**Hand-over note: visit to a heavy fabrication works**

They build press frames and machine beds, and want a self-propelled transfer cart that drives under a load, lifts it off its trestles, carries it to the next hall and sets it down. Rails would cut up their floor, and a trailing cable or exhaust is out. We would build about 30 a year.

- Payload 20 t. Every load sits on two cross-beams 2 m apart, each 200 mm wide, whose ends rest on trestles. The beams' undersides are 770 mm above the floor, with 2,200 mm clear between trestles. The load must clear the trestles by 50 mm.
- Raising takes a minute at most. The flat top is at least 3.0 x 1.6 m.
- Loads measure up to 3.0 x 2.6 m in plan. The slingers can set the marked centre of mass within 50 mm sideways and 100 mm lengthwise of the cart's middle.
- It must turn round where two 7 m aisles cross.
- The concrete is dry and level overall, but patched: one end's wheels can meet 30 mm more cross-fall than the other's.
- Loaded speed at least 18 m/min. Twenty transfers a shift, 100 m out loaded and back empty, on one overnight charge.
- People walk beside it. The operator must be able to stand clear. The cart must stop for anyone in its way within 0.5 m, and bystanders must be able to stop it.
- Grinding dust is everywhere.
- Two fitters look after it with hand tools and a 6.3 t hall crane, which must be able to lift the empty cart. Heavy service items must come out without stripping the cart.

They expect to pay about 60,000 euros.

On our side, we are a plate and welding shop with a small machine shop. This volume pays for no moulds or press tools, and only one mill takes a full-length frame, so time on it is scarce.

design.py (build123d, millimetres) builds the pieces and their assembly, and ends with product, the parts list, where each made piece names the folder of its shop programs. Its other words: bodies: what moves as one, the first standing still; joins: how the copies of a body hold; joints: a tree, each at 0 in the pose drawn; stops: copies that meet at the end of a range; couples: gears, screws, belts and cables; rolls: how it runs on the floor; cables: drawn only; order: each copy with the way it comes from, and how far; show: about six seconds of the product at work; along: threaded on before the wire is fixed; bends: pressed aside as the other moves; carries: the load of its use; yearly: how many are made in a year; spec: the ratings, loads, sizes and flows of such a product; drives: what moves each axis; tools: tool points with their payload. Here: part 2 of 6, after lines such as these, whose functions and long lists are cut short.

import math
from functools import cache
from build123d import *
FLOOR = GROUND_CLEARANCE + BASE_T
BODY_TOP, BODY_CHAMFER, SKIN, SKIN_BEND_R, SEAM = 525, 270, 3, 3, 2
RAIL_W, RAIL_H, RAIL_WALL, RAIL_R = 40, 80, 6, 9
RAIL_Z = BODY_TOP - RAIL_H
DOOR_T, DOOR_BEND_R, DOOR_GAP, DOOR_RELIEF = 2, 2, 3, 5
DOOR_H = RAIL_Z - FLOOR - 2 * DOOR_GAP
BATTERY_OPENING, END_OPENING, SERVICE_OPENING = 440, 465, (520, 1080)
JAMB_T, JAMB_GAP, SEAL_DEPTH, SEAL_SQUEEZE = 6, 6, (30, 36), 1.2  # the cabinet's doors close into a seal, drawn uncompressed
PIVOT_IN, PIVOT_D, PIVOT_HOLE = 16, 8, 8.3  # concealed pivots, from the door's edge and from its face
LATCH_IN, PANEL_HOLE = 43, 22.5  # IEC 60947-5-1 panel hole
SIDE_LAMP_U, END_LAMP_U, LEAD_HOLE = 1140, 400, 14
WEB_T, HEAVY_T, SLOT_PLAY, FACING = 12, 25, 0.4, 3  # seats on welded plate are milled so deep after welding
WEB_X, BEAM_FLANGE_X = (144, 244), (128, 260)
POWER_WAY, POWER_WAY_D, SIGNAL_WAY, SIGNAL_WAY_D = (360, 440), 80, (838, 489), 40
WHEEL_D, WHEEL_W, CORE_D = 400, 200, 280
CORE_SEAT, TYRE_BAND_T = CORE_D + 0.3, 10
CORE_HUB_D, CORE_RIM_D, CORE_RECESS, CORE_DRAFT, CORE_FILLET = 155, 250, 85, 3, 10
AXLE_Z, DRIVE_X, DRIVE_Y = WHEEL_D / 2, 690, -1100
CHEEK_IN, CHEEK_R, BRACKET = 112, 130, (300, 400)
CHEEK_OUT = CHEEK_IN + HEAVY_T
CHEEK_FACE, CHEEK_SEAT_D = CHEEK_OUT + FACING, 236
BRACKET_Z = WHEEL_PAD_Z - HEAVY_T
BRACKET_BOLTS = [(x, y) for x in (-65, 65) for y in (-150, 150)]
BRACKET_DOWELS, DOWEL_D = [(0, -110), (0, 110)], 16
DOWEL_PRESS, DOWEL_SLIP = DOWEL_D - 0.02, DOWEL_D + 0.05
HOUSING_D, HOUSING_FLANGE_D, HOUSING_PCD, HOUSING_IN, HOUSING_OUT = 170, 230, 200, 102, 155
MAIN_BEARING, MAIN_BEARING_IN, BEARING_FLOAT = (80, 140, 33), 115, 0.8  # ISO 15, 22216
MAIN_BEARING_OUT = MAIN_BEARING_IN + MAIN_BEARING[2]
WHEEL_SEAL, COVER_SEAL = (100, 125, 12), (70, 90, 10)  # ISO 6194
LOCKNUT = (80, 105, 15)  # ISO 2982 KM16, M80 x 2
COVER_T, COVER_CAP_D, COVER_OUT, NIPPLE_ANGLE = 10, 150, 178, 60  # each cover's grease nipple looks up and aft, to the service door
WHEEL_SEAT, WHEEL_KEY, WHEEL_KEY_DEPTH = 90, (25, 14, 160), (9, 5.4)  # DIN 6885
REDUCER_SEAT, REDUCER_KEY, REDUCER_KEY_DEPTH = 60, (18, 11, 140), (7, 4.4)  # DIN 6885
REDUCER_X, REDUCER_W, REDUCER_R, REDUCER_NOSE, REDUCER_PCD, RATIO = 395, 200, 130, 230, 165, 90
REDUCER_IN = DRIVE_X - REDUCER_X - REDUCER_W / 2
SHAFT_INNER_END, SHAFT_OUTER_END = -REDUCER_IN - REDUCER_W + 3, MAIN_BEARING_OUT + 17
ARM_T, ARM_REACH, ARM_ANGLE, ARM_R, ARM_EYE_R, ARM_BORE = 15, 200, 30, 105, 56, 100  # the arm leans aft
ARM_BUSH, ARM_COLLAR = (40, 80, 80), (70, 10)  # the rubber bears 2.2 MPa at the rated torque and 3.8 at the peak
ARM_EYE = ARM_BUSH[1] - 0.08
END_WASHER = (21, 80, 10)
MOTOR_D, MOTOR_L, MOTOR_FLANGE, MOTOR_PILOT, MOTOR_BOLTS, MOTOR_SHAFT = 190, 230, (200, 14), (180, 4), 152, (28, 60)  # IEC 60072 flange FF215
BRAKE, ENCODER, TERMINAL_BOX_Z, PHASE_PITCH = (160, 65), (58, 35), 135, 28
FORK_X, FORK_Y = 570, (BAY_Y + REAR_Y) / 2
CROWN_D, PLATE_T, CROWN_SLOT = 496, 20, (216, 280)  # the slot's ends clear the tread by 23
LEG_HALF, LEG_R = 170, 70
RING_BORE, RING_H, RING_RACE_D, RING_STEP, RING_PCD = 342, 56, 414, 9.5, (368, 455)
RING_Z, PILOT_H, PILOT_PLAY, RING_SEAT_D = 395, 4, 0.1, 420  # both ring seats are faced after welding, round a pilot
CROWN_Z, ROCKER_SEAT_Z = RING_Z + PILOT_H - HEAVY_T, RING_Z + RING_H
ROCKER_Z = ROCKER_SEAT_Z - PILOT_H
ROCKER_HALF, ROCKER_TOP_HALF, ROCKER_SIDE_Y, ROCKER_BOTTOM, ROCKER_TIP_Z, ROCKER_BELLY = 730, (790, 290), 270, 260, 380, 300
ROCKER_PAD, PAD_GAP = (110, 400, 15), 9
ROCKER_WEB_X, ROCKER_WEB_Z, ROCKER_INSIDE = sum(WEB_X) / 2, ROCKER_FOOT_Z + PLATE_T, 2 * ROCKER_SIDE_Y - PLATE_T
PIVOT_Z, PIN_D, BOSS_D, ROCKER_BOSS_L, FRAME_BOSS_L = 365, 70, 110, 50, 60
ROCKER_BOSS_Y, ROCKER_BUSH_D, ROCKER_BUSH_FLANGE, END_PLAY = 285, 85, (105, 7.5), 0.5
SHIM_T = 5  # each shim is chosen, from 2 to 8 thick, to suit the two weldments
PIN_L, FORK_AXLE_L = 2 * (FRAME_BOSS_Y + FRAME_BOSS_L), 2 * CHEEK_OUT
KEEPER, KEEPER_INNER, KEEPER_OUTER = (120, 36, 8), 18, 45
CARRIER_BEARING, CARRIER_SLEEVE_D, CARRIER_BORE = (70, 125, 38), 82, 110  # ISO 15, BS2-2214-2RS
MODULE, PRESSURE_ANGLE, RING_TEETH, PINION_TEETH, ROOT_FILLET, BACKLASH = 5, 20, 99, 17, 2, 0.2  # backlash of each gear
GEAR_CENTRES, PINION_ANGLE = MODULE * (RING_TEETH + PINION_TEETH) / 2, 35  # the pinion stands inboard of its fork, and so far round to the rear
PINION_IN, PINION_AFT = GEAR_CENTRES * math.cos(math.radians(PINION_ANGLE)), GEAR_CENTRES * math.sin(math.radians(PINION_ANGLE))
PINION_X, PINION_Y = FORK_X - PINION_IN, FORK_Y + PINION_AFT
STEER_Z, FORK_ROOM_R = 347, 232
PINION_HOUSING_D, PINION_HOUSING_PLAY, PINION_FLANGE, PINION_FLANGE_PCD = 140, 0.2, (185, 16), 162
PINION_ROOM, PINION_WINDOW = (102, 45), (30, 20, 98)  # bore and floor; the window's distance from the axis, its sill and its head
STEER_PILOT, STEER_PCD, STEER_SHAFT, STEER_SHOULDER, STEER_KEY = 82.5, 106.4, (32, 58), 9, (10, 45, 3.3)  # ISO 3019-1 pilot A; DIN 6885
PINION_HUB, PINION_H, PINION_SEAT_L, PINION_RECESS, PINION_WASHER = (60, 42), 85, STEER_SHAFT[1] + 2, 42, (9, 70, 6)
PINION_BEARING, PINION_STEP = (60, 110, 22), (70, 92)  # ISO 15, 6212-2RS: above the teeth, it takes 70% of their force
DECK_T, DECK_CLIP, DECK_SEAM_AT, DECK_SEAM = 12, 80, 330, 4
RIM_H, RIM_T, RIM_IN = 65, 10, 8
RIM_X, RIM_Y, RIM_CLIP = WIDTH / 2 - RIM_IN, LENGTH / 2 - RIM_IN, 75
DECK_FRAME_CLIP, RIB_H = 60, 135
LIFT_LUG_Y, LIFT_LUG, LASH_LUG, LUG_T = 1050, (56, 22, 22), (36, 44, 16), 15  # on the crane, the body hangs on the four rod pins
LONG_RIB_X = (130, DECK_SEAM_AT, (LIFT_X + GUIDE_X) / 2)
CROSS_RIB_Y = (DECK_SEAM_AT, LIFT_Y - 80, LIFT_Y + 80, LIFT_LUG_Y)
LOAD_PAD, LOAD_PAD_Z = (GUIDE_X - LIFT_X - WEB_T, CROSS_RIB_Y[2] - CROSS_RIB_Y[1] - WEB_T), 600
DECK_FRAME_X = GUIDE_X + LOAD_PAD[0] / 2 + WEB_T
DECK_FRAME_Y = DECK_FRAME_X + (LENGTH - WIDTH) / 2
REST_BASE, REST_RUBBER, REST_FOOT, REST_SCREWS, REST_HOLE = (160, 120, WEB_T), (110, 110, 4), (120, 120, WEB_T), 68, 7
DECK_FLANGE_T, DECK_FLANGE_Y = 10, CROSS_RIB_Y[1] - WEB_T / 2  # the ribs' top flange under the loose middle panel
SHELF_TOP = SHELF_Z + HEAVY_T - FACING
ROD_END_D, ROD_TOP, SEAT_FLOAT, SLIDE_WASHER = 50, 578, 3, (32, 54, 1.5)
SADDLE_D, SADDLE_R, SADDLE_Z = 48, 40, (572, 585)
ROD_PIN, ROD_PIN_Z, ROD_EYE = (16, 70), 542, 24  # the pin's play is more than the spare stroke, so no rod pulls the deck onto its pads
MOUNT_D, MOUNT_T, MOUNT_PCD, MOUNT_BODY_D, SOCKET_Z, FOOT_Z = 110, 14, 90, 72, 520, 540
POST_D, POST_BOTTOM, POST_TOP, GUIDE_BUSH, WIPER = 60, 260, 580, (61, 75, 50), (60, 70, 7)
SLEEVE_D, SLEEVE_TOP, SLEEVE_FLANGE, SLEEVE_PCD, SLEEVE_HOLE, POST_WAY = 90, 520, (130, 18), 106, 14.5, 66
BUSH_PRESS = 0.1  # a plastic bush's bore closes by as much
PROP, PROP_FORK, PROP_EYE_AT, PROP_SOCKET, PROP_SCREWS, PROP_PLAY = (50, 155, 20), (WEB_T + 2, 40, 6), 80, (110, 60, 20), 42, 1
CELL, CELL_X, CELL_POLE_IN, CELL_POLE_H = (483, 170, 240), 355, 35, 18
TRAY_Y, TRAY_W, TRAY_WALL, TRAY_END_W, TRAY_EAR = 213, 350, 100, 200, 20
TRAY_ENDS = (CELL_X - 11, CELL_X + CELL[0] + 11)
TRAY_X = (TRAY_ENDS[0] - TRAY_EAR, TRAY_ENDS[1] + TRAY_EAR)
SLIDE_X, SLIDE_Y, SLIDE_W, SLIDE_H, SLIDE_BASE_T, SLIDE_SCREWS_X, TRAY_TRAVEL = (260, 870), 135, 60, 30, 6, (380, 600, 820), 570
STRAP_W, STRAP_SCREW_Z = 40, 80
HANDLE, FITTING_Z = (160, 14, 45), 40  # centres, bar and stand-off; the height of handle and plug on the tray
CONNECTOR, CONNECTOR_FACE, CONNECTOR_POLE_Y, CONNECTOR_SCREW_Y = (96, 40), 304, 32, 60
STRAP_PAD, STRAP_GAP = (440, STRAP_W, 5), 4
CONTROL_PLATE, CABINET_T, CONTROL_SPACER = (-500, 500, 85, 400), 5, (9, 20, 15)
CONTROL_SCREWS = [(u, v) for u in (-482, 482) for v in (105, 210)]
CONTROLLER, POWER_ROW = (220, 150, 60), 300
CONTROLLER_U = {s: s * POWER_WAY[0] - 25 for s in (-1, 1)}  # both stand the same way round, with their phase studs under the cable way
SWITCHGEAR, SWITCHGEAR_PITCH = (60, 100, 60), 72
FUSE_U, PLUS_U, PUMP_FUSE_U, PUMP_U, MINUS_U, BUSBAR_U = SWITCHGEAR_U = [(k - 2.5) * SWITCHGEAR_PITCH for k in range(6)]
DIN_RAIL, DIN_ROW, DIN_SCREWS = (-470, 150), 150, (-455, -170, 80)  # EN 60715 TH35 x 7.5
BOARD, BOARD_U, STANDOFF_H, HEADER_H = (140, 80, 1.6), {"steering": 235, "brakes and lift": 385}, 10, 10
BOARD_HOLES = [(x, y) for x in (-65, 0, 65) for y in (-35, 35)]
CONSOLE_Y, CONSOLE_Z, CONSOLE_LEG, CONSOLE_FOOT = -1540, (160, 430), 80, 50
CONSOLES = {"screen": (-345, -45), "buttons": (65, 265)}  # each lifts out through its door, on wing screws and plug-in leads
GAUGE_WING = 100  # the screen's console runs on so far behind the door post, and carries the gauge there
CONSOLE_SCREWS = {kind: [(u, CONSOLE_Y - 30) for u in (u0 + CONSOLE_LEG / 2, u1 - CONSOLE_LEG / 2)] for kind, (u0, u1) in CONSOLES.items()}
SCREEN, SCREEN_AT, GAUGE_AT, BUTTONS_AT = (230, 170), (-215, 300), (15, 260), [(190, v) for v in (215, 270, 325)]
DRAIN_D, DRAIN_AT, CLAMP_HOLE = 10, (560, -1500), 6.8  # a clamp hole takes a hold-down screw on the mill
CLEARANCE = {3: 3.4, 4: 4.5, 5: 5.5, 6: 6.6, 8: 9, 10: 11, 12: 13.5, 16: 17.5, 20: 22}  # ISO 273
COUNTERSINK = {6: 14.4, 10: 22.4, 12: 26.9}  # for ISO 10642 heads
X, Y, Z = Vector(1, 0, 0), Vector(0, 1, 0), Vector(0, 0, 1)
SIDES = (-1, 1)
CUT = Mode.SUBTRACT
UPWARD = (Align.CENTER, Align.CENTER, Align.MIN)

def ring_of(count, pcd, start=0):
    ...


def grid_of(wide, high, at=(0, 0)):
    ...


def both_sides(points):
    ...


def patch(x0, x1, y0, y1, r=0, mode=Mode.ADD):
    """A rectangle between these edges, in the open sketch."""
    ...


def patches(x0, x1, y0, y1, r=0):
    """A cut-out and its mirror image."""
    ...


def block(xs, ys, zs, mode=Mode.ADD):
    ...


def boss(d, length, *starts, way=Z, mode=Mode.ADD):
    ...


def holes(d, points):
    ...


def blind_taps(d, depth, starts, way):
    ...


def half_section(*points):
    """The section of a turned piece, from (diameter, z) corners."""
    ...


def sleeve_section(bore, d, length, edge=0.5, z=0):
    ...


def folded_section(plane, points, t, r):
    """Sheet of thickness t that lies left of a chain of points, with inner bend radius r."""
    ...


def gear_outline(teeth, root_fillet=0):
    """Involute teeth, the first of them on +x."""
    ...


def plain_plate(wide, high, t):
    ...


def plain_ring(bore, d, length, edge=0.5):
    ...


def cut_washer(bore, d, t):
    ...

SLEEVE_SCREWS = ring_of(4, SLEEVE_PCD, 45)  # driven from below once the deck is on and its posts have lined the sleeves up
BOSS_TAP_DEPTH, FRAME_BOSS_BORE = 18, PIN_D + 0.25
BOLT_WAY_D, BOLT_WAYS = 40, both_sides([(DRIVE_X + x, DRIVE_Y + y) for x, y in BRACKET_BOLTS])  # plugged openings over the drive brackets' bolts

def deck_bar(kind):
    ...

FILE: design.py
@cache
def make_rim_end():
    return deck_bar("rim end")


@cache
def make_rim_corner():
    return deck_bar("rim corner")


@cache
def make_deck_frame_side():
    return deck_bar("frame side")


@cache
def make_deck_frame_end():
    return deck_bar("frame end")


@cache
def make_deck_frame_corner():
    return deck_bar("frame corner")


def deck_rib(half, crossings, slot, under_flange=0):
    """under_flange: how far from its middle the top edge is let down for the deck flange."""
    with BuildPart() as rib:
        with BuildSketch():
            patch(-half, half, 0, RIB_H)
            for u in crossings:
                patches(u - (WEB_T + SLOT_PLAY) / 2, u + (WEB_T + SLOT_PLAY) / 2, *slot)
            if under_flange:
                patch(-under_flange, under_flange, RIB_H - DECK_FLANGE_T, RIB_H, mode=CUT)
        extrude(amount=WEB_T)
    return rib.part


@cache
def make_long_rib():
    return deck_rib(DECK_FRAME_Y - WEB_T, CROSS_RIB_Y, (RIB_H / 2, RIB_H), DECK_FLANGE_Y)


@cache
def make_cross_rib():
    return deck_rib(DECK_FRAME_X - WEB_T, LONG_RIB_X, (0, RIB_H / 2))


@cache
def make_seam_rib():
    return deck_rib(DECK_FRAME_X - WEB_T, LONG_RIB_X, (0, RIB_H / 2), DECK_FRAME_X)


GUSSET_L = RIM_X - RIM_T - DECK_FRAME_X


@cache
def make_rim_gusset():
    return plain_plate(GUSSET_L, RIM_H, WEB_T)


@cache
def make_lifting_lug():
    reach, nose_r, eye = LIFT_LUG
    with BuildPart() as lug:
        with BuildSketch() as side:
            Polygon((0, 0), (reach, 0), (reach, 1.5 * nose_r), (0, RIM_H), align=None)
            fillet(side.vertices().group_by(Axis.X)[-1], nose_r * 0.8)
        extrude(amount=LUG_T)
        holes(eye, [(reach / 2, nose_r + 2)])
    return lug.part


@cache
def make_lashing_lug():
    reach, high, eye = LASH_LUG
    with BuildPart() as lug:
        with BuildSketch() as side:
            patch(0, reach, RIM_H - high - 2, RIM_H - 2)
            fillet(side.vertices().group_by(Axis.X)[-1], 8)
        extrude(amount=DECK_T)
        holes(eye, [(reach / 2, RIM_H - 2 - high / 2)])
    return lug.part


MOUNT_SCREWS, MOUNT_SEAT_D, PAD_HOLE = ring_of(4, MOUNT_PCD, 45), MOUNT_D + 2, 34


@cache
def make_load_pad():
    """Lies seat upward, as in the deck while that is welded and milled. The eight seats are faced to one plane."""
    with BuildPart() as pad:
        with BuildSketch():
            Rectangle(*LOAD_PAD)
            Circle(PAD_HOLE / 2, mode=CUT)  # room for the head of the post's screw
        extrude(amount=HEAVY_T)
        boss(MOUNT_SEAT_D, FACING, (0, 0, HEAVY_T), way=-Z, mode=CUT)
        holes(10, MOUNT_SCREWS)
    return pad.part


@cache
def make_deck_foot():
    return plain_plate(*REST_FOOT)


# ================================================================ lift
def mount_outside(bottom):
    """From the lower end round the flange that bolts under a load pad."""
    under = LOAD_PAD_Z - MOUNT_T
    return [(MOUNT_BODY_D - 2, bottom), (MOUNT_BODY_D, bottom + 1), (MOUNT_BODY_D, under), (MOUNT_D - 2, under), (MOUNT_D, under + 1), (MOUNT_D, LOAD_PAD_Z - 1), (MOUNT_D - 2, LOAD_PAD_Z)]


SOCKET_BORE, SOCKET_VENT, SOCKET_ROOF = ROD_END_D + 2 * SEAT_FLOAT, 24, SADDLE_Z[1] + SLIDE_WASHER[2]


@cache
def make_rod_socket():
    recess, ledge = SLIDE_WASHER[1] + 0.2, SOCKET_ROOF - 1
    with BuildPart() as socket:
        revolve(half_section(*mount_outside(SOCKET_Z), (SOCKET_VENT, LOAD_PAD_Z), (SOCKET_VENT, SOCKET_ROOF), (recess, SOCKET_ROOF), (recess, ledge), (SOCKET_BORE, ledge),
                             (SOCKET_BORE, SOCKET_Z + 1), (SOCKET_BORE + 2, SOCKET_Z)), Axis.Z)
        boss(CLEARANCE[10], MOUNT_T, *[(x, y, LOAD_PAD_Z - MOUNT_T) for x, y in MOUNT_SCREWS], mode=CUT)
        boss(ROD_PIN[0], MOUNT_D, (0, -MOUNT_D / 2, ROD_PIN_Z), way=Y, mode=CUT)
    return socket.part


@cache
def make_post_foot():
    seat = POST_D + 0.04
    with BuildPart() as foot:
        revolve(half_section(*mount_outside(FOOT_Z), (CLEARANCE[20], LOAD_PAD_Z), (CLEARANCE[20], POST_TOP), (seat, POST_TOP), (seat, FOOT_Z + 1), (seat + 2, FOOT_Z)), Axis.Z)
        boss(CLEARANCE[10], MOUNT_T, *[(x, y, LOAD_PAD_Z - MOUNT_T) for x, y in MOUNT_SCREWS], mode=CUT)
    return foot.part


POST_L, POST_TAP_DEPTH = POST_TOP - POST_BOTTOM, 36


def chamfered_bar(d, length):
    return half_section((0, 0), (d - 3, 0), (d, 1.5), (d, length - 1.5), (d - 3, length), (0, length))


@cache
def make_guide_post():
    with BuildPart() as post:
        revolve(chamfered_bar(POST_D, POST_L), Axis.Z)
        blind_taps(20, POST_TAP_DEPTH, [(0, 0, POST_L)], -Z)
    return post.part


@cache
def make_guide_sleeve():
    """The bush is shut in between a shoulder and the shelf; the wiper sits above it."""
    (low, high), (flange, t), (_, seat, deep), (_, wiper, wiper_h) = (SHELF_TOP, SLEEVE_TOP), SLEEVE_FLANGE, GUIDE_BUSH, WIPER
    with BuildPart() as sleeve:
        revolve(half_section((flange - 2, low), (flange, low + 1), (flange, low + t - 1), (flange - 2, low + t), (SLEEVE_D, low + t), (SLEEVE_D, high - 1), (SLEEVE_D - 2, high),
                             (wiper + 1, high), (wiper, high - 0.5), (wiper, high - wiper_h), (POST_D + 4, high - wiper_h), (POST_D + 4, low + deep), (seat, low + deep),
                             (seat, low + 0.5), (seat + 1, low)), Axis.Z)
        boss(12, t, *[(x, y, low) for x, y in SLEEVE_SCREWS], mode=CUT)
    return sleeve.part


@cache
def make_guide_bush():
    """Acetal on hard chrome: it runs dry."""
    return plain_ring(GUIDE_BUSH[0], GUIDE_BUSH[1] + BUSH_PRESS, GUIDE_BUSH[2], 1)


@cache
def make_deck_prop():
    (wide, shoulder, t), (slot, prong, flare) = PROP, PROP_FORK
    with BuildPart() as prop:
        with BuildSketch():
            top = shoulder + prong
            half = [(wide / 2 - 3, 0), (wide / 2, 3), (wide / 2, top), (slot / 2 + flare, top), (slot / 2, top - 2 * flare), (slot / 2, shoulder)]
            Polygon(*half, *[(-x, y) for x, y in half[::-1]], align=None)
        extrude(amount=t)
        holes(CLEARANCE[8], [(0, PROP_EYE_AT)])
    return prop.part


@cache
def make_prop_socket():
    with BuildPart() as socket:
        with BuildSketch():
            RectangleRounded(*PROP_SOCKET[:2], 6)
            Rectangle(PROP[0] + PROP_PLAY, PROP[2] + PROP_PLAY, mode=CUT)
        extrude(amount=PROP_SOCKET[2])
        holes(REST_HOLE, both_sides([(PROP_SCREWS, 0)]))
    return socket.part


# ================================================================ drive unit; turned pieces have z along the axle, outward from the wheel's middle
HOUSING_SCREWS = ring_of(6, HOUSING_PCD, 30)
REDUCER_TAPS, ARM_SCREWS = ring_of(6, REDUCER_PCD, 30), ring_of(6, REDUCER_PCD, 30 - ARM_ANGLE)


@cache
def make_bracket_top():
    with BuildPart() as top:
        with BuildSketch():
            RectangleRounded(*BRACKET, 15)
        extrude(amount=HEAVY_T)
        holes(20, BRACKET_BOLTS)
        holes(DOWEL_PRESS, BRACKET_DOWELS)
    return top.part


def hanger_outline(top, left, right, r):
    """A plate that hangs from a straight top edge and runs round an axle at the origin."""
    def tangent(u, side):
        turn = math.atan2(top, u) + side * math.acos(r / math.hypot(u, top))
        return r * math.cos(turn), r * math.sin(turn)
    with BuildSketch() as outline:
        with BuildLine():
            Polyline(tangent(right, -1), (right, top), (left, top), tangent(left, 1))
            ThreePointArc(tangent(left, 1), (0, -r), tangent(right, -1))
        make_face()
    return outline.sketch


CHEEK_TAPS, CHEEK_CLAMPS = [(y, x) for x, y in HOUSING_SCREWS], [*both_sides([(125, 85)]), (0, 180)]


@cache
def make_bracket_cheek():
    """The two seats of a bracket are faced to their distance, and bored in line, after welding."""
    with BuildPart() as cheek:
        extrude(hanger_outline(BRACKET_Z - AXLE_Z, 20 - BRACKET[1] / 2, BRACKET[1] / 2 - 20, CHEEK_R), HEAVY_T, dir=Z)
        Hole(HOUSING_D / 2)
        boss(CHEEK_SEAT_D, FACING, (0, 0, HEAVY_T), way=-Z, mode=CUT)
        holes(12, CHEEK_TAPS)
        holes(CLAMP_HOLE, CHEEK_CLAMPS)
    return cheek.part


@cache
def make_bearing_housing():
    spigot, seat, seal = HOUSING_D - 0.1, MAIN_BEARING[1] + 0.02, WHEEL_SEAL[1]
    with BuildPart() as housing:
        revolve(half_section((spigot - 2, HOUSING_IN), (spigot, HOUSING_IN + 1), (spigot, CHEEK_OUT), (HOUSING_FLANGE_D - 2, CHEEK_OUT), (HOUSING_FLANGE_D, CHEEK_OUT + 1),
                             (HOUSING_FLANGE_D, HOUSING_OUT - 1), (HOUSING_FLANGE_D - 2, HOUSING_OUT), (seat + 2, HOUSING_OUT), (seat, HOUSING_OUT - 1),
                             (seat, MAIN_BEARING_IN), (seal, MAIN_BEARING_IN), (seal, HOUSING_IN + 1), (seal + 2, HOUSING_IN)), Axis.Z)
        holes(CLEARANCE[12], HOUSING_SCREWS)
    return housing.part


GREASE_MOUTH, GREASE_WAY, GREASE_TAP_DEPTH = (HOUSING_FLANGE_D / 2, 0, HOUSING_OUT + COVER_T / 2), (5, 58), 8


def bearing_cover(spigot_end, middle):
    spigot, room, top = MAIN_BEARING[1] - 0.1, WHEEL_SEAL[1], HOUSING_OUT + COVER_T
    with BuildPart() as cover:
        revolve(half_section((room, spigot_end), (spigot - 2, spigot_end), (spigot, spigot_end + 1), (spigot, HOUSING_OUT), (HOUSING_FLANGE_D - 2, HOUSING_OUT),
                             (HOUSING_FLANGE_D, HOUSING_OUT + 1), (HOUSING_FLANGE_D, top - 1), (HOUSING_FLANGE_D - 2, top), (COVER_CAP_D, top),
                             (COVER_CAP_D, COVER_OUT - 3), (COVER_CAP_D - 6, COVER_OUT), *middle, (room, middle[-1][1])), Axis.Z)
        holes(CLEARANCE[12], HOUSING_SCREWS)
        boss(*GREASE_WAY, GREASE_MOUTH, way=-X, mode=CUT)
        boss(6, GREASE_TAP_DEPTH, GREASE_MOUTH, way=-X, mode=CUT)
    return cover.part


@cache
def make_outer_cover():
    """Clamps the locating bearing."""
    return bearing_cover(MAIN_BEARING_OUT, [(0, COVER_OUT), (0, SHAFT_OUTER_END + 3)])


@cache
def make_inner_cover():
    """Leaves the inner bearing free to float, and carries the shaft's seal."""
    seal, floor = COVER_SEAL[1], COVER_OUT - COVER_SEAL[2]
    return bearing_cover(MAIN_BEARING_OUT + 2 * BEARING_FLOAT, [(seal + 2, COVER_OUT), (seal, COVER_OUT - 1), (seal, floor), (seal - 8, floor), (seal - 8, floor - 2)])


INNER_BEARING_IN, INNER_BEARING_OUT = MAIN_BEARING_IN + BEARING_FLOAT, MAIN_BEARING_OUT + BEARING_FLOAT
RELIEF_D, RELIEF_W, SHAFT_TAP_DEPTH = 76.5, 4, 45
SHAFT_THREADS = [(-INNER_BEARING_OUT - 17, -INNER_BEARING_OUT - RELIEF_W / 2), (SHAFT_OUTER_END, MAIN_BEARING_OUT + RELIEF_W / 2)]
KEYWAYS = [(WHEEL_SEAT, WHEEL_KEY, WHEEL_KEY_DEPTH[0], 0), (REDUCER_SEAT, REDUCER_KEY, REDUCER_KEY_DEPTH[0], REDUCER_X - DRIVE_X)]


@cache
def make_drive_shaft():
    thread, seat, wheel, collar, land, end = LOCKNUT[0], MAIN_BEARING[0] + 0.02, WHEEL_SEAT + 0.02, WHEEL_SEAL[0], COVER_SEAL[0], REDUCER_SEAT - 0.02
    (a0, a1), (b0, b1), step = *SHAFT_THREADS, WHEEL_W / 2 - 2
    with BuildPart() as shaft:
        revolve(half_section((0, SHAFT_INNER_END), (end - 2, SHAFT_INNER_END), (end, SHAFT_INNER_END + 1), (end, -REDUCER_IN), (land - 2, -REDUCER_IN), (land, 2 - REDUCER_IN),
                             (land, a0), (thread - 3, a0), (thread, a0 + 1.5), (thread, a1), (RELIEF_D, a1), (RELIEF_D, a1 + RELIEF_W), (seat, a1 + RELIEF_W),
                             (seat, -INNER_BEARING_IN), (collar - 2, -INNER_BEARING_IN), (collar, 2 - INNER_BEARING_IN), (collar, -WHEEL_W / 2), (wheel, -WHEEL_W / 2),
                             (wheel, step - 2), (wheel - 2, step), (seat, step), (seat, b1 - RELIEF_W), (RELIEF_D, b1 - RELIEF_W), (RELIEF_D, b1), (thread, b1),
                             (thread, b0 - 1.5), (thread - 3, b0), (0, b0)), Axis.Z)
        blind_taps(20, SHAFT_TAP_DEPTH, [(0, 0, SHAFT_INNER_END)], Z)
        for d, (wide, high, length), depth, z in KEYWAYS:
            with BuildSketch(Plane((d / 2 - depth, 0, z), x_dir=Z, z_dir=X)):
                SlotOverall(length, wide)
            extrude(amount=high, mode=CUT)
    return shaft.part


@cache
def make_seal_sleeve():
    return plain_ring(MAIN_BEARING[0] + 0.1, WHEEL_SEAL[0], MAIN_BEARING_IN - WHEEL_W / 2, 1)


def recess_section(s):
    """The cast recess in one side of a wheel core."""
    face, floor = s * (WHEEL_W / 2 + 5), s * (WHEEL_W / 2 - CORE_RECESS)
    with BuildSketch(Plane.XZ) as section:
        Polygon((CORE_HUB_D / 2, face), (CORE_HUB_D / 2 + CORE_DRAFT, floor), (CORE_RIM_D / 2 - CORE_DRAFT, floor), (CORE_RIM_D / 2, face), align=None)
        fillet(section.vertices().group_by(Axis.Y)[0 if s > 0 else -1], CORE_FILLET)
    return section.sketch


def wheel_core(bore, keyway):
    """bore: (diameter, z) corners from the middle out to one face."""
    d, half = CORE_SEAT, WHEEL_W / 2
    with BuildPart() as core:
        revolve(half_section((d - 4, -half), (d, 4 - half), (d, half - 4), (d - 4, half), *bore[::-1], *[(b, -z) for b, z in bore]), Axis.Z)
        for s in SIDES:
            revolve(recess_section(s), Axis.Z, mode=CUT)
        if keyway:
            block((0, WHEEL_SEAT / 2 + WHEEL_KEY_DEPTH[1]), (-WHEEL_KEY[0] / 2, WHEEL_KEY[0] / 2), (-half, half), CUT)
    return core.part


CARRIER_SEAT, CARRIER_SHOULDER = CARRIER_BEARING[1] - 0.05, WHEEL_W / 2 - CARRIER_BEARING[2]
DRIVE_CORE_BORE = [(WHEEL_SEAT, WHEEL_W / 2 - 1), (WHEEL_SEAT + 2, WHEEL_W / 2)]
CARRIER_CORE_BORE = [(CARRIER_BORE, CARRIER_SHOULDER), (CARRIER_SEAT, CARRIER_SHOULDER), (CARRIER_SEAT, WHEEL_W / 2 - 1), (CARRIER_SEAT + 2, WHEEL_W / 2)]


@cache
def make_drive_core():
    return wheel_core(DRIVE_CORE_BORE, keyway=True)


@cache
def make_carrier_core():
    return wheel_core(CARRIER_CORE_BORE, keyway=False)


@cache
def make_torque_arm():
    with BuildPart() as arm:
        with BuildSketch():
            slope = math.acos((ARM_R - ARM_EYE_R) / ARM_REACH)
            c, s = math.cos(slope), math.sin(slope)
            with BuildLine():
                lower = Line((ARM_R * c, -ARM_R * s), (ARM_REACH + ARM_EYE_R * c, -ARM_EYE_R * s))
                upper = Line((ARM_REACH + ARM_EYE_R * c, ARM_EYE_R * s), (ARM_R * c, ARM_R * s))
                ThreePointArc(lower @ 1, (ARM_REACH + ARM_EYE_R, 0), upper @ 0)
                ThreePointArc(upper @ 1, (-ARM_R, 0), lower @ 0)
            make_face()
            Circle(ARM_BORE / 2, mode=CUT)
        extrude(amount=ARM_T)
        holes(ARM_EYE, [(ARM_REACH, 0)])
        with Locations(*[(x, y, ARM_T) for x, y in ARM_SCREWS]):
            CounterSinkHole(CLEARANCE[12] / 2, COUNTERSINK[12] / 2, counter_sink_angle=90)
    return arm.part


ARM_BOSS_L, ARM_TAP_DEPTH = ARM_COLLAR[1] + ARM_BUSH[2] - 0.5, 42


@cache
def make_arm_boss():
    (collar, t), journal = ARM_COLLAR, ARM_BUSH[0] - 0.05
    with BuildPart() as stud:
        revolve(half_section((0, 0), (collar - 2, 0), (collar, 1), (collar, t - 1), (collar - 2, t), (journal, t), (journal, ARM_BOSS_L - 1), (journal - 2, ARM_BOSS_L), (0, ARM_BOSS_L)), Axis.Z)
        blind_taps(20, ARM_TAP_DEPTH, [(0, 0, ARM_BOSS_L)], -Z)
    return stud.part


@cache
def make_end_washer():
    return cut_washer(*END_WASHER)


# ================================================================ rocker and steered wheels
RING_INNER_SCREWS, RING_OUTER_SCREWS = ring_of(12, RING_PCD[0], 15), ring_of(12, RING_PCD[1], 15)
RING_HOLES, RING_OPENING = [(s * FORK_X + x, y) for s in SIDES for x, y in RING_INNER_SCREWS], RING_BORE - 30
ROCKER_CLAMPS, CROWN_CLAMPS = [*grid_of(520, 120), *grid_of(1480, 360)], ring_of(4, 340)
PINION_SEAT_D = PINION_BEARING[1] - 0.02  # M7, a light press
STEER_SCREWS, STEER_BORE = ring_of(4, STEER_PCD, 45), STEER_PILOT + 0.1
PINION_FLANGE_SCREWS = ring_of(6, PINION_FLANGE_PCD, 30)
PINION_FLANGE_TAPS = both_sides([(PINION_X + x, PINION_AFT + y) for x, y in ring_of(6, PINION_FLANGE_PCD, 30 - PINION_ANGLE)])


@cache
def make_rocker_top():
    """Lies seats upward, as it is welded and milled; the pilots and the pinion housings' bores are cut in one set-up, which fixes the gears' centres."""
    (long, wide), knee = ROCKER_TOP_HALF, ROCKER_HALF + 10
    with BuildPart() as top:
        with BuildSketch():
            half = [(knee, -wide), (long, -wide / 2), (long, wide / 2), (knee, wide)]
            Polygon(*half, *[(-x, -y) for x, y in half], align=None)
            with Locations(*both_sides([(FORK_X, 0)])):
                Circle(RING_OPENING / 2, mode=CUT)
            RectangleRounded(300, 300, 60, mode=CUT)
        extrude(amount=HEAVY_T)
        with BuildSketch(Plane.XY.offset(HEAVY_T)):
            with Locations(*both_sides([(FORK_X, 0)])):
                Circle(RING_SEAT_D / 2)
                Circle((RING_BORE - PILOT_PLAY) / 2, mode=CUT)
        extrude(amount=-PILOT_H, mode=CUT)
        holes(PINION_HOUSING_D, both_sides([(PINION_X, PINION_AFT)]))
        holes(10, PINION_FLANGE_TAPS)
        holes(CLEARANCE[12], RING_HOLES)
        holes(CLAMP_HOLE, ROCKER_CLAMPS)
    return top.part


@cache
def make_rocker_side():
    with BuildPart() as side:
        with BuildSketch():
            half = [(ROCKER_BELLY, ROCKER_BOTTOM), (ROCKER_HALF, ROCKER_TIP_Z), (ROCKER_HALF, ROCKER_Z)]
            Polygon(*half, *[(-x, z) for x, z in half[::-1]], align=None)
            with Locations((0, PIVOT_Z)):
                Circle((BOSS_D + SLOT_PLAY) / 2, mode=CUT)
        extrude(amount=PLATE_T)
    return side.part


@cache
def make_rocker_web():
    return plain_plate(ROCKER_INSIDE, ROCKER_Z - ROCKER_WEB_Z, WEB_T)


@cache
def make_rocker_foot():
    return plain_plate(BEAM_FLANGE_X[1] - BEAM_FLANGE_X[0], ROCKER_INSIDE, PLATE_T)


@cache
def make_rocker_pad():
    """Natural rubber, 60 Shore A."""
    return plain_plate(*ROCKER_PAD)


PINION_FLANGE_Z, MOTOR_TAP_DEPTH = ROCKER_Z + HEAVY_T - STEER_Z, 23
PINION_HOUSING_L, PINION_FLAT = PINION_FLANGE_Z + PINION_FLANGE[1], GEAR_CENTRES - FORK_ROOM_R


@cache
def make_pinion_housing():
    """The motor's face is z = 0 and the fork lies toward +x. Pilot and bearing seat are bored in one chucking; the motor's shaft sets the bearing's height."""
    body, flange, top = PINION_HOUSING_D - PINION_HOUSING_PLAY, PINION_FLANGE[0], PINION_HOUSING_L
    (room, floor), (window, sill, head) = PINION_ROOM, PINION_WINDOW
    seat_z = STEER_SHOULDER + PINION_STEP[1] - 1
    with BuildPart() as housing:
        revolve(half_section((STEER_BORE + 2, 0), (body - 2, 0), (body, 1), (body, PINION_FLANGE_Z), (flange - 2, PINION_FLANGE_Z), (flange, PINION_FLANGE_Z + 1),
                             (flange, top - 1), (flange - 2, top), (PINION_SEAT_D + 2, top), (PINION_SEAT_D, top - 1), (PINION_SEAT_D, seat_z), (room, seat_z),
                             (room, floor), (STEER_BORE, floor), (STEER_BORE, 1)), Axis.Z)
        block((window, body), (-body, body), (sill, head), CUT)
        block((PINION_FLAT, body), (-body, body), (0, sill), CUT)  # clears the fork's legs
        blind_taps(10, MOTOR_TAP_DEPTH, [(x, y, 0) for x, y in STEER_SCREWS], Z)
        boss(CLEARANCE[10], PINION_FLANGE[1], *[(x, y, PINION_FLANGE_Z) for x, y in PINION_FLANGE_SCREWS], mode=CUT)
    return housing.part


PINION_BORE, PINION_JOURNAL, PINION_TIP_D = STEER_SHAFT[0] + 0.02, PINION_BEARING[0] + 0.01, MODULE * (PINION_TEETH + 2)
PINION_L = PINION_STEP[1] + PINION_BEARING[2] - 0.5
PINION_BLANK = [(PINION_BORE + 2, 0), (PINION_HUB[0] - 2, 0), (PINION_HUB[0], 1), PINION_HUB, (PINION_TIP_D, PINION_HUB[1]), (PINION_TIP_D, PINION_H), (PINION_STEP[0], PINION_H), PINION_STEP,
                (PINION_JOURNAL, PINION_STEP[1]), (PINION_JOURNAL, PINION_L - 1), (PINION_JOURNAL - 2, PINION_L),
                (PINION_RECESS + 2, PINION_L), (PINION_RECESS, PINION_L - 1), (PINION_RECESS, PINION_SEAT_L), (PINION_BORE, PINION_SEAT_L), (PINION_BORE, 1)]


@cache
def make_steering_pinion():
    with BuildPart() as pinion:
        extrude(gear_outline(PINION_TEETH, ROOT_FILLET), PINION_L, dir=Z)
        revolve(half_section(*PINION_BLANK), Axis.Z, mode=Mode.INTERSECT)
        block((0, STEER_SHAFT[0] / 2 + STEER_KEY[2]), (-STEER_KEY[0] / 2, STEER_KEY[0] / 2), (0, PINION_SEAT_L), CUT)
    return pinion.part


@cache
def make_pinion_washer():
    return cut_washer(*PINION_WASHER)


@cache
def make_rocker_boss():
    return plain_ring(ROCKER_BUSH_D, BOSS_D, ROCKER_BOSS_L, 1)


@cache
def make_rocker_shim():
    return cut_washer(PIN_D + 0.5, ROCKER_BUSH_FLANGE[0], SHIM_T)

def kept_pin(length):
    with BuildPart() as pin:
        revolve(chamfered_bar(PIN_D, length), Axis.Z)
        blind_taps(8, BOSS_TAP_DEPTH, [(s * KEEPER_INNER, 0, length) for s in SIDES], -Z)
    return pin.part


@cache
def make_rocker_pin():
    return kept_pin(PIN_L)


@cache
def make_fork_axle():
    return kept_pin(FORK_AXLE_L)


KEEPER_SCREWS = both_sides([(KEEPER_INNER, 0), (KEEPER_OUTER, 0)])


@cache
def make_keeper():
    with BuildPart() as keeper:
        with BuildSketch():
            RectangleRounded(*KEEPER[:2], 8)
        extrude(amount=KEEPER[2])
        holes(CLEARANCE[8], KEEPER_SCREWS)
    return keeper.part


@cache
def make_fork_crown():
    with BuildPart() as crown:
        with BuildSketch():
            Circle(CROWN_D / 2)
        extrude(amount=HEAVY_T - PILOT_H)
        boss(RING_RACE_D - PILOT_PLAY, HEAVY_T)
        with BuildSketch():
            RectangleRounded(*CROWN_SLOT, 15)
        extrude(amount=HEAVY_T, mode=CUT)
        with Locations(*[Plane((x, y, 0), z_dir=-Z) for x, y in RING_OUTER_SCREWS]):
            CounterSinkHole(CLEARANCE[12] / 2, COUNTERSINK[12] / 2, counter_sink_angle=90)
        holes(CLAMP_HOLE, CROWN_CLAMPS)
    return crown.part


LEG_BORE, LEG_TAPS = PIN_D + 0.05, both_sides([(KEEPER_OUTER, 0)])


@cache
def make_fork_leg():
    with BuildPart() as leg:
        extrude(hanger_outline(CROWN_Z - AXLE_Z, -LEG_HALF, LEG_HALF, LEG_R), HEAVY_T, dir=Z)
        Hole(LEG_BORE / 2)
        holes(8, LEG_TAPS)
    return leg.part


@cache
def make_bearing_spacer():
    return plain_ring(PIN_D + 0.2, CARRIER_SLEEVE_D, WHEEL_W - 2 * CARRIER_BEARING[2])


@cache
def make_distance_ring():
    return plain_ring(PIN_D + 0.2, CARRIER_SLEEVE_D, CHEEK_IN - WHEEL_W / 2 - 0.1)  # faced to suit its welded fork


# ================================================================ battery trays and cabinet
TRAY_RELIEF, TRAY_SLIT = 8, 5
TRAY_SIDES_LINE = [(-TRAY_W / 2, TRAY_WALL), (-TRAY_W / 2, 0), (TRAY_W / 2, 0), (TRAY_W / 2, TRAY_WALL)]
TRAY_ENDS_LINE = [(TRAY_ENDS[0], TRAY_WALL), (TRAY_ENDS[0], 0), (TRAY_ENDS[1], 0), (TRAY_ENDS[1], TRAY_WALL)]
TRAY_NOTCHES = [(TRAY_X[k], TRAY_ENDS[k] - s * TRAY_RELIEF, -TRAY_END_W / 2 - TRAY_SLIT, TRAY_END_W / 2 + TRAY_SLIT) for k, s in enumerate(SIDES)]
TRAY_SCREWS = [(x, s * SLIDE_Y) for x in (TRAY_X[0] + 10, TRAY_X[1] - 10) for s in SIDES]
TRAY_END_HOLES = [[(0, STRAP_SCREW_Z), *both_sides([(y, FITTING_Z)])] for y in (CONNECTOR_POLE_Y, HANDLE[0] / 2)]  # back wall, front wall


@cache
def make_battery_tray():
    """A channel whose end walls are folded up between the four ears that lie on the slides."""
    back, front = TRAY_X
    with BuildPart() as tray:
        extrude(folded_section(Plane.YZ.offset(back), TRAY_SIDES_LINE, SKIN, SKIN_BEND_R), front - back, dir=X)
        with BuildSketch():
            for notch in TRAY_NOTCHES:
                patch(*notch)
        extrude(amount=SKIN, mode=CUT)
        extrude(folded_section(Plane.XZ, TRAY_ENDS_LINE, SKIN, SKIN_BEND_R), TRAY_END_W / 2, both=True)
        holes(CLEARANCE[8], TRAY_SCREWS)
        for x, points, s in zip(TRAY_ENDS, TRAY_END_HOLES, SIDES):
            boss(CLEARANCE[6], SKIN, *[(x, y, z) for y, z in points], way=-s * X, mode=CUT)
    return tray.part


STRAP_TOP, STRAP_TAIL = SKIN + CELL[2] + STRAP_GAP, 15
STRAP_LINE = [(TRAY_ENDS[0], STRAP_SCREW_Z - STRAP_TAIL), (TRAY_ENDS[0], STRAP_TOP), (TRAY_ENDS[1], STRAP_TOP), (TRAY_ENDS[1], STRAP_SCREW_Z - STRAP_TAIL)]


@cache
def make_battery_strap():
    with BuildPart() as strap:
        extrude(folded_section(Plane.XZ, STRAP_LINE, SKIN, SKIN_BEND_R), STRAP_W / 2, both=True)
        for x, s in zip(TRAY_ENDS, SIDES):
            boss(CLEARANCE[6], SKIN, (x, 0, STRAP_SCREW_Z), way=s * X, mode=CUT)
    return strap.part


@cache
def make_strap_pad():
    return plain_plate(*STRAP_PAD)


CONTROLLER_SCREWS = grid_of(CONTROLLER[0] - 18, CONTROLLER[1] - 18)
SWITCHGEAR_SCREWS = [(0, s * (SWITCHGEAR[1] / 2 + 8)) for s in SIDES]
CONTROL_TAPS = {5: [*[(u + x, POWER_ROW + y) for u in CONTROLLER_U.values() for x, y in CONTROLLER_SCREWS],
                    *[(u + x, POWER_ROW + y) for u in SWITCHGEAR_U for x, y in SWITCHGEAR_SCREWS], *[(u, DIN_ROW) for u in DIN_SCREWS]],
                3: [(u + x, DIN_ROW + y) for u in BOARD_U.values() for x, y in BOARD_HOLES]}


@cache
def make_control_plate():
    with BuildPart() as plate:
        with BuildSketch():
            patch(*CONTROL_PLATE, 5)
        extrude(amount=CABINET_T)
        holes(CLEARANCE[8], CONTROL_SCREWS)
        for d, points in CONTROL_TAPS.items():
            holes(d, points)
    return plate.part


@cache
def make_control_spacer():
    return plain_ring(*CONTROL_SPACER)


SCREEN_SCREWS = grid_of(SCREEN[0] - 14, SCREEN[1] - 14)
SCREEN_CUTOUT, GAUGE_HOLE = (SCREEN[0] - 34, SCREEN[1] - 34), 52.5
SCREEN_TAPS = [(SCREEN_AT[0] + x, SCREEN_AT[1] + y) for x, y in SCREEN_SCREWS]
CONSOLE_LINE = [(FLOOR, CONSOLE_FOOT), (FLOOR, -CABINET_T), (CONSOLE_Z[1], -CABINET_T)]


def console(kind):
    """Its face is z = 0; two legs end in feet that point forward."""
    u0, u1 = CONSOLES[kind]
    with BuildPart() as desk:
        extrude(folded_section(Plane.YZ.offset(u0), CONSOLE_LINE, CABINET_T, CABINET_T), u1 - u0, dir=X)
        block((u0 + CONSOLE_LEG, u1 - CONSOLE_LEG), (FLOOR, CONSOLE_Z[0]), (-CABINET_T, CONSOLE_FOOT), CUT)
        if kind == "screen":
            block((u1, u1 + GAUGE_WING), CONSOLE_Z, (-CABINET_T, 0))
            with BuildSketch():
                with Locations(SCREEN_AT):
                    Rectangle(*SCREEN_CUTOUT)
            extrude(amount=-CABINET_T, mode=CUT)
            holes(4, SCREEN_TAPS)
            holes(GAUGE_HOLE, [GAUGE_AT])
        else:
            holes(PANEL_HOLE, BUTTONS_AT)
        boss(CLEARANCE[8], CABINET_T, *[(u, FLOOR, CONSOLE_Y - y) for u, y in CONSOLE_SCREWS[kind]], way=Y, mode=CUT)
    return desk.part


@cache
def make_console():
    return console("screen")


@cache
def make_button_console():
    return console("buttons")


@cache
def make_driver_board():
    """Gets a conformal coat after its test."""
    with BuildPart() as board:
        with BuildSketch():
            Rectangle(*BOARD[:2])
        extrude(amount=BOARD[2])
        holes(3.2, BOARD_HOLES)
    return board.part


# ================================================================ bought: fasteners, bearings and seals
def hexagon(across, z0, z1, mode=Mode.ADD):
    with BuildSketch(Plane.XY.offset(z0)) as six:
        RegularPolygon(across / 2, 6, major_radius=False)
    extrude(six.sketch, z1 - z0, dir=Z, mode=mode)


def shank(d, length):
    return [(d, -length + 0.6), (d - 1.2, -length), (0, -length)]


@cache
def make_cap_screw(d, length):
    head, key = {5: (8.5, 4), 6: (10, 5), 8: (13, 6), 10: (16, 8), 12: (18, 10), 16: (24, 14), 20: (30, 17)}[d]
    with BuildPart() as screw:
        revolve(half_section((0, d), (head - 0.18 * d, d), (head, 0.9 * d), (head, 0), (d, 0), *shank(d, length)), Axis.Z)
        hexagon(key, 0.45 * d, d, CUT)
    return screw.part


@cache
def make_button_screw(d, length):
    head, high, key = {3: (5.7, 1.65, 2), 4: (7.6, 2.2, 2.5), 5: (9.5, 2.75, 3), 6: (10.5, 3.3, 4), 8: (14, 4.4, 5)}[d]
    with BuildPart() as screw:
        revolve(half_section((0, high), (0.5 * head, high), (0.9 * head, 0.4 * high), (head, 0.15 * high), (head, 0), (d, 0), *shank(d, length)), Axis.Z)
        hexagon(key, 0.4 * high, high, CUT)
    return screw.part


@cache
def make_flat_screw(d, length):
    with BuildPart() as screw:
        revolve(half_section((0, 0), (2.24 * d, 0), (d, -0.62 * d), *shank(d, length)), Axis.Z)
        hexagon({6: 4, 10: 6, 12: 8}[d], -0.4 * d, 0, CUT)
    return screw.part


@cache
def make_thread_plug():
    with BuildPart() as screw:
        revolve(half_section((0, 0), (12, 0), *shank(12, DECK_T)), Axis.Z)
        hexagon(6, -4.7, 0, CUT)
    return screw.part


@cache
def make_wing_screw(d, length):
    """DIN 316."""
    with BuildPart() as screw:
        revolve(half_section((0, 10), (12.5, 10), (16, 0), (d, 0), *shank(d, length)), Axis.Z)
        with BuildSketch(Plane.XZ):
            half = [(7, 2), (19.5, 11), (19.5, 17), (16, 20), (11, 20), (4, 9)]
            Polygon(*half, *[(-x, z) for x, z in half[::-1]], align=None)
        extrude(amount=2, both=True)
    return screw.part


WASHER = (13, 24, 2.5)  # ISO 7089, M12


@cache
def make_washer():
    return cut_washer(*WASHER)


@cache
def make_rod_pin():
    """ISO 8752, drawn as driven home."""
    d, length = ROD_PIN
    with BuildPart() as pin:
        revolve(sleeve_section(d - 6, d, length, 1, -length / 2), Axis.Z)
        block((-1, 1), (0, d), (-length, length), CUT)
    return pin.part


@cache
def make_slide_washer():
    return cut_washer(*SLIDE_WASHER)


NIPPLE_THREAD = 5.5


@cache
def make_grease_nipple():
    """DIN 71412 A, M6."""
    with BuildPart() as nipple:
        revolve(half_section((0, 10.5), (4, 10.5), (6.5, 8), (4.8, 6), (4.8, 0), (6, 0), *shank(6, NIPPLE_THREAD)), Axis.Z)
        hexagon(7, 0, 3)
    return nipple.part


PIVOT_SHOULDER, PIVOT_THREAD = 6, 9.5


@cache
def make_pivot_screw():
    """ISO 7379; its shoulder seats on z = 0."""
    with BuildPart() as screw:
        revolve(half_section((0, PIVOT_SHOULDER + 5.5), (13, PIVOT_SHOULDER + 5.5), (13, PIVOT_SHOULDER), (PIVOT_D, PIVOT_SHOULDER), (PIVOT_D, 0), (6, 0), *shank(6, PIVOT_THREAD)), Axis.Z)
        hexagon(4, PIVOT_SHOULDER + 2, PIVOT_SHOULDER + 5.5, CUT)
    return screw.part


@cache
def make_pivot_washer():
    return cut_washer(PIVOT_D + 0.4, 16, DOOR_GAP)


DOWEL_L = 40


@cache
def make_dowel():
    with BuildPart() as dowel:
        revolve(half_section((0, 0), (DOWEL_D - 3.2, 0), (DOWEL_D, 1.6), (DOWEL_D, DOWEL_L - 1.6), (DOWEL_D - 3.2, DOWEL_L), (0, DOWEL_L)), Axis.Z)
    return dowel.part


@cache
def make_standoff():
    with BuildPart() as standoff:
        hexagon(5.5, 0, STANDOFF_H)
        boss(3, 6, way=-Z)
        boss(3, 7, (0, 0, STANDOFF_H), way=-Z, mode=CUT)
    return standoff.part


WELD_NUT = (10, 5)  # DIN 928, M6


@cache
def make_weld_nut():
    with BuildPart() as nut:
        with BuildSketch():
            RectangleRounded(WELD_NUT[0], WELD_NUT[0], 1)
        extrude(amount=WELD_NUT[1])
        Hole(6 / 2)
    return nut.part


def parallel_key(wide, high, length):
    with BuildPart() as key:
        with BuildSketch():
            SlotOverall(length - 0.1, wide - 0.02)
        extrude(amount=high)
    return key.part


@cache
def make_wheel_key():
    return parallel_key(*WHEEL_KEY)


@cache
def make_reducer_key():
    return parallel_key(*REDUCER_KEY)


MAIN_RACE_D, CARRIER_RACE_D, PINION_RACE_D = 110, 92, 85


@cache
def make_main_bearing_inner():
    return plain_ring(MAIN_BEARING[0], MAIN_RACE_D - 0.05, MAIN_BEARING[2], 1)


@cache
def make_main_bearing_outer():
    return plain_ring(MAIN_RACE_D + 0.05, *MAIN_BEARING[1:], 1)


@cache
def make_carrier_bearing_inner():
    return plain_ring(CARRIER_BEARING[0] + 0.02, CARRIER_RACE_D - 0.05, CARRIER_BEARING[2], 1)


@cache
def make_carrier_bearing_outer():
    return plain_ring(CARRIER_RACE_D + 0.05, *CARRIER_BEARING[1:], 1)


@cache
def make_pinion_bearing_inner():
    return plain_ring(PINION_BEARING[0], PINION_RACE_D - 0.05, PINION_BEARING[2], 1)


@cache
def make_pinion_bearing_outer():
    return plain_ring(PINION_RACE_D + 0.05, *PINION_BEARING[1:], 1)


@cache
def make_rocker_bush():
    """Its graphite plugs lubricate it for life; they are not drawn"""
    bore, d, (flange, t) = PIN_D + 0.1, ROCKER_BUSH_D + 0.04, ROCKER_BUSH_FLANGE
    with BuildPart() as bush:
        revolve(half_section((bore + 2, -ROCKER_BOSS_L), (d - 2, -ROCKER_BOSS_L), (d, 2 - ROCKER_BOSS_L), (d, 0), (flange, 0), (flange, t - 0.5), (flange - 1, t),
                             (bore + 2, t), (bore, t - 1), (bore, 1 - ROCKER_BOSS_L)), Axis.Z)
    return bush.part


@cache
def make_locknut():
    bore, d, high = LOCKNUT
    with BuildPart() as nut:
        revolve(half_section((bore, 0), (d - 10, 0), (d, 3), (d, high), (bore, high)), Axis.Z)
        with PolarLocations(d / 2, 4):
            Box(7, 8, high, align=UPWARD, mode=CUT)
    return nut.part


def lip_seal(bore, d, wide):
    with BuildPart() as seal:
        revolve(half_section((bore + 4, 0), (d - 1, 0), (d, 0.5), (d, wide), (d - 5, wide), (d - 5, 3), (bore + 8, 3), (bore + 6, wide - 2), (bore, wide - 2), (bore, wide - 4)), Axis.Z)
    return seal.part


@cache
def make_wheel_seal():
    return lip_seal(*WHEEL_SEAL)


@cache
def make_cover_seal():
    return lip_seal(*COVER_SEAL)


@cache
def make_post_wiper():
    bore, d, high = WIPER
    with BuildPart() as wiper:
        revolve(half_section((bore + 3, 0), (d - 1, 0), (d, 0.5), (d, high), (bore + 4, high), (bore + 1, high + 1.5), (bore, high + 1.5), (bore + 3, high - 3)), Axis.Z)
    return wiper.part


JAMB_U, SEAL_T = END_OPENING + JAMB_GAP, DOOR_GAP * SEAL_SQUEEZE


@cache
def make_door_seal():
    """Lines the cabinet's doorway. Its hollow section is drawn solid"""
    jamb_seal = (JAMB_GAP + DOOR_GAP) * SEAL_SQUEEZE
    with BuildPart() as seal:
        with BuildSketch():
            patch(-JAMB_U, JAMB_U, FLOOR, RAIL_Z)
            patch(jamb_seal - JAMB_U, JAMB_U - jamb_seal, FLOOR + SEAL_T, RAIL_Z - SEAL_T, mode=CUT)
        extrude(amount=SEAL_DEPTH[1] - SEAL_DEPTH[0])
    return seal.part


@cache
def make_meeting_seal():
    return plain_plate(SEAL_DEPTH[1] - SEAL_DEPTH[0], DOOR_H - 2 * DOOR_RELIEF, SEAL_T)


@cache
def make_arm_bush():
    bore, d, length = ARM_BUSH
    core = bore + 10
    with BuildPart() as bush:
        revolve(half_section((bore + 2, 0), (core, 0), (core, 4), (d - 8, 6), (d - 8, 3), (d - 1, 3), (d, 3.5), (d, length - 3.5), (d - 1, length - 3), (d - 8, length - 3),
                             (d - 8, length - 6), (core, length - 4), (core, length), (bore + 2, length), (bore, length - 1), (bore, 1)), Axis.Z)
    return bush.part


@cache
def make_tyre_band():
    with BuildPart() as band:
        revolve(sleeve_section(CORE_SEAT - 0.08, CORE_D + 2 * TYRE_BAND_T, WHEEL_W, 1, -WHEEL_W / 2), Axis.Z)  # bore 280 as sold, drawn stretched on its seat
    return band.part


@cache
def make_tyre():
    with BuildPart() as tyre:
        with BuildSketch(Plane.XZ) as tread:
            root, half = CORE_D / 2 + TYRE_BAND_T, WHEEL_W / 2
            Polygon((root, 1 - half), (WHEEL_D / 2, 4 - half), (WHEEL_D / 2, half - 4), (root, half - 1), align=None)
            fillet(tread.vertices().group_by(Axis.X)[-1], 8)
        revolve(axis=Axis.Z)
    return tyre.part


RING_TAP_DEPTH, RING_BALLS, RING_GREASE_PORT = 24, 20, (0, RING_BORE / 2 - 10, RING_H / 2)


def ball_row(d):
    with BuildSketch(Plane.XZ) as row:
        with Locations((RING_RACE_D / 2, RING_H / 2)):
            RegularPolygon(d / 2, 8, major_radius=False, rotation=22.5)
    return row.sketch


@cache
def make_slewing_inner():
    with BuildPart() as ring:
        revolve(sleeve_section(RING_BORE, RING_RACE_D - 0.05, RING_H - RING_STEP, 1, RING_STEP), Axis.Z)
        revolve(ball_row(RING_BALLS - 0.1), Axis.Z)
        boss(12, RING_TAP_DEPTH, *[(x, y, RING_H) for x, y in RING_INNER_SCREWS], way=-Z, mode=CUT)
        boss(10, 12, RING_GREASE_PORT, way=Y)
    return ring.part


@cache
def make_slewing_gear():
    with BuildPart() as ring:
        extrude(gear_outline(RING_TEETH), RING_H - RING_STEP, dir=Z)
        Hole((RING_RACE_D + 0.05) / 2)
        revolve(half_section((0, 0), (RING_RACE_D + 2, 0), (RING_RACE_D - 2, 2), (0, 2)), Axis.Z, mode=CUT)  # lead-in for the pilot
        revolve(ball_row(RING_BALLS), Axis.Z, mode=CUT)
        boss(12, RING_TAP_DEPTH, *[(x, y, 0) for x, y in RING_OUTER_SCREWS], mode=CUT)
    return ring.part


def grommet(d, wall, lip):
    with BuildPart() as ring:
        half = wall / 2
        revolve(half_section((d - 6, -half - 3), (d + 2 * lip - 4, -half - 3), (d + 2 * lip, -half), (d, -half), (d, half), (d + 2 * lip, half), (d + 2 * lip, half + 3), (d - 6, half + 3)), Axis.Z)
    return ring.part


@cache
def make_signal_grommet():
    return grommet(SIGNAL_WAY_D, WEB_T, 4)


@cache
def make_power_grommet():
    return grommet(POWER_WAY_D, WEB_T, 4)


@cache
def make_lead_grommet():
    return grommet(LEAD_HOLE, SKIN, 1)


@cache
def make_rail_grommet():
    return grommet(LEAD_HOLE, RAIL_WALL, 1)


@cache
def make_cover_plug():
    """Pulls out to reach a drive bracket's bolt."""
    d, half = BOLT_WAY_D, SKIN / 2
    with BuildPart() as cap:
        revolve(half_section((0, half), (d - 6, half), (d - 6, -half - 3), (d - 2, -half - 3), (d + 2, -half), (d, -half), (d, half), (d + 6, half), (d + 6, half + 3), (0, half + 3)), Axis.Z)
    return cap.part


PLUG_L = 20


def plug(d, seat, way):
    """A keyed round socket with its plug screwed home, in the caller's part."""
    boss(d, PLUG_L, seat, way=way)
    boss(d + 4, PLUG_L * 0.4, Vector(seat) + way * PLUG_L * 0.3, way=way)


# ================================================================ bought: gearmotor; the reducer has z along the axle and y toward the motor
OUTPUT_D, INPUT_D, REDUCER_TAP_DEPTH = 85, 45, 24
MOTOR_SCREWS = grid_of(MOTOR_BOLTS, MOTOR_BOLTS)
ROTOR_CORE, ROTOR_END_D, BRAKE_DISC = (110, 50, 130), 25, (130, 12, 10)


@cache
def make_reducer_case():
    half, side = REDUCER_W / 2, MOTOR_FLANGE[0] / 2
    with BuildPart() as case:
        with BuildSketch():
            Circle(REDUCER_R)
            Polygon((-REDUCER_R, 0), (REDUCER_R, 0), (REDUCER_R, 70), (side - 20, REDUCER_NOSE - 25), (20 - side, REDUCER_NOSE - 25), (-REDUCER_R, 70), align=None)
        extrude(amount=half - 12, both=True)
        fillet([e for f in case.faces().filter_by(Axis.Z) for e in f.edges() if e.center().Y < REDUCER_NOSE - 26], 10)
        boss(2 * ARM_R, REDUCER_W, (0, 0, -half))
        block((-side, side), (REDUCER_NOSE - 25, REDUCER_NOSE), (-side, side))
        boss(2 * REDUCER_R - 30, REDUCER_W - 60, (0, 0, 30 - half), mode=CUT)
        Hole(OUTPUT_D / 2 + 0.05)
        boss(INPUT_D + 0.1, REDUCER_NOSE, way=Y, mode=CUT)
        boss(MOTOR_PILOT[0] + 0.05, MOTOR_PILOT[1] + 1, (0, REDUCER_NOSE, 0), way=-Y, mode=CUT)
        for s in SIDES:
            boss(12, REDUCER_TAP_DEPTH, *[(x, y, s * half) for x, y in REDUCER_TAPS], way=-s * Z, mode=CUT)
        boss(12, REDUCER_TAP_DEPTH - 4, *[(x, REDUCER_NOSE, z) for x, z in MOTOR_SCREWS], way=-Y, mode=CUT)
    return case.part


@cache
def make_reducer_output():
    with BuildPart() as sleeve:
        boss(OUTPUT_D, REDUCER_W, (0, 0, -REDUCER_W / 2))
        boss(2 * REDUCER_R - 36, 40, (0, 0, INPUT_D / 2 + 1))
        Hole(REDUCER_SEAT / 2)
        chamfer(sleeve.edges().filter_by(GeomType.CIRCLE).filter_by(lambda e: abs(e.center().Z) > REDUCER_W / 2 - 1), 1)
        block((0, REDUCER_SEAT / 2 + REDUCER_KEY_DEPTH[1]), (-REDUCER_KEY[0] / 2, REDUCER_KEY[0] / 2), (-REDUCER_W, REDUCER_W), CUT)
    return sleeve.part


@cache
def make_reducer_input():
    d, length = MOTOR_SHAFT
    with BuildPart() as shaft:
        boss(INPUT_D, REDUCER_NOSE - MOTOR_PILOT[1] - 2 - OUTPUT_D / 2 - 1, (0, OUTPUT_D / 2 + 1, 0), way=Y)
        boss(d, length + 2, (0, REDUCER_NOSE, 0), way=-Y, mode=CUT)
        block((0, d / 2 + 3.3), (REDUCER_NOSE - length, REDUCER_NOSE), (-4.01, 4.01), CUT)
    return shaft.part


TERMINAL_BOX_AT = 170
BRAKE_PLUG_AT, ENCODER_PLUG_AT = BRAKE[1] - 15, ENCODER[1] - 10
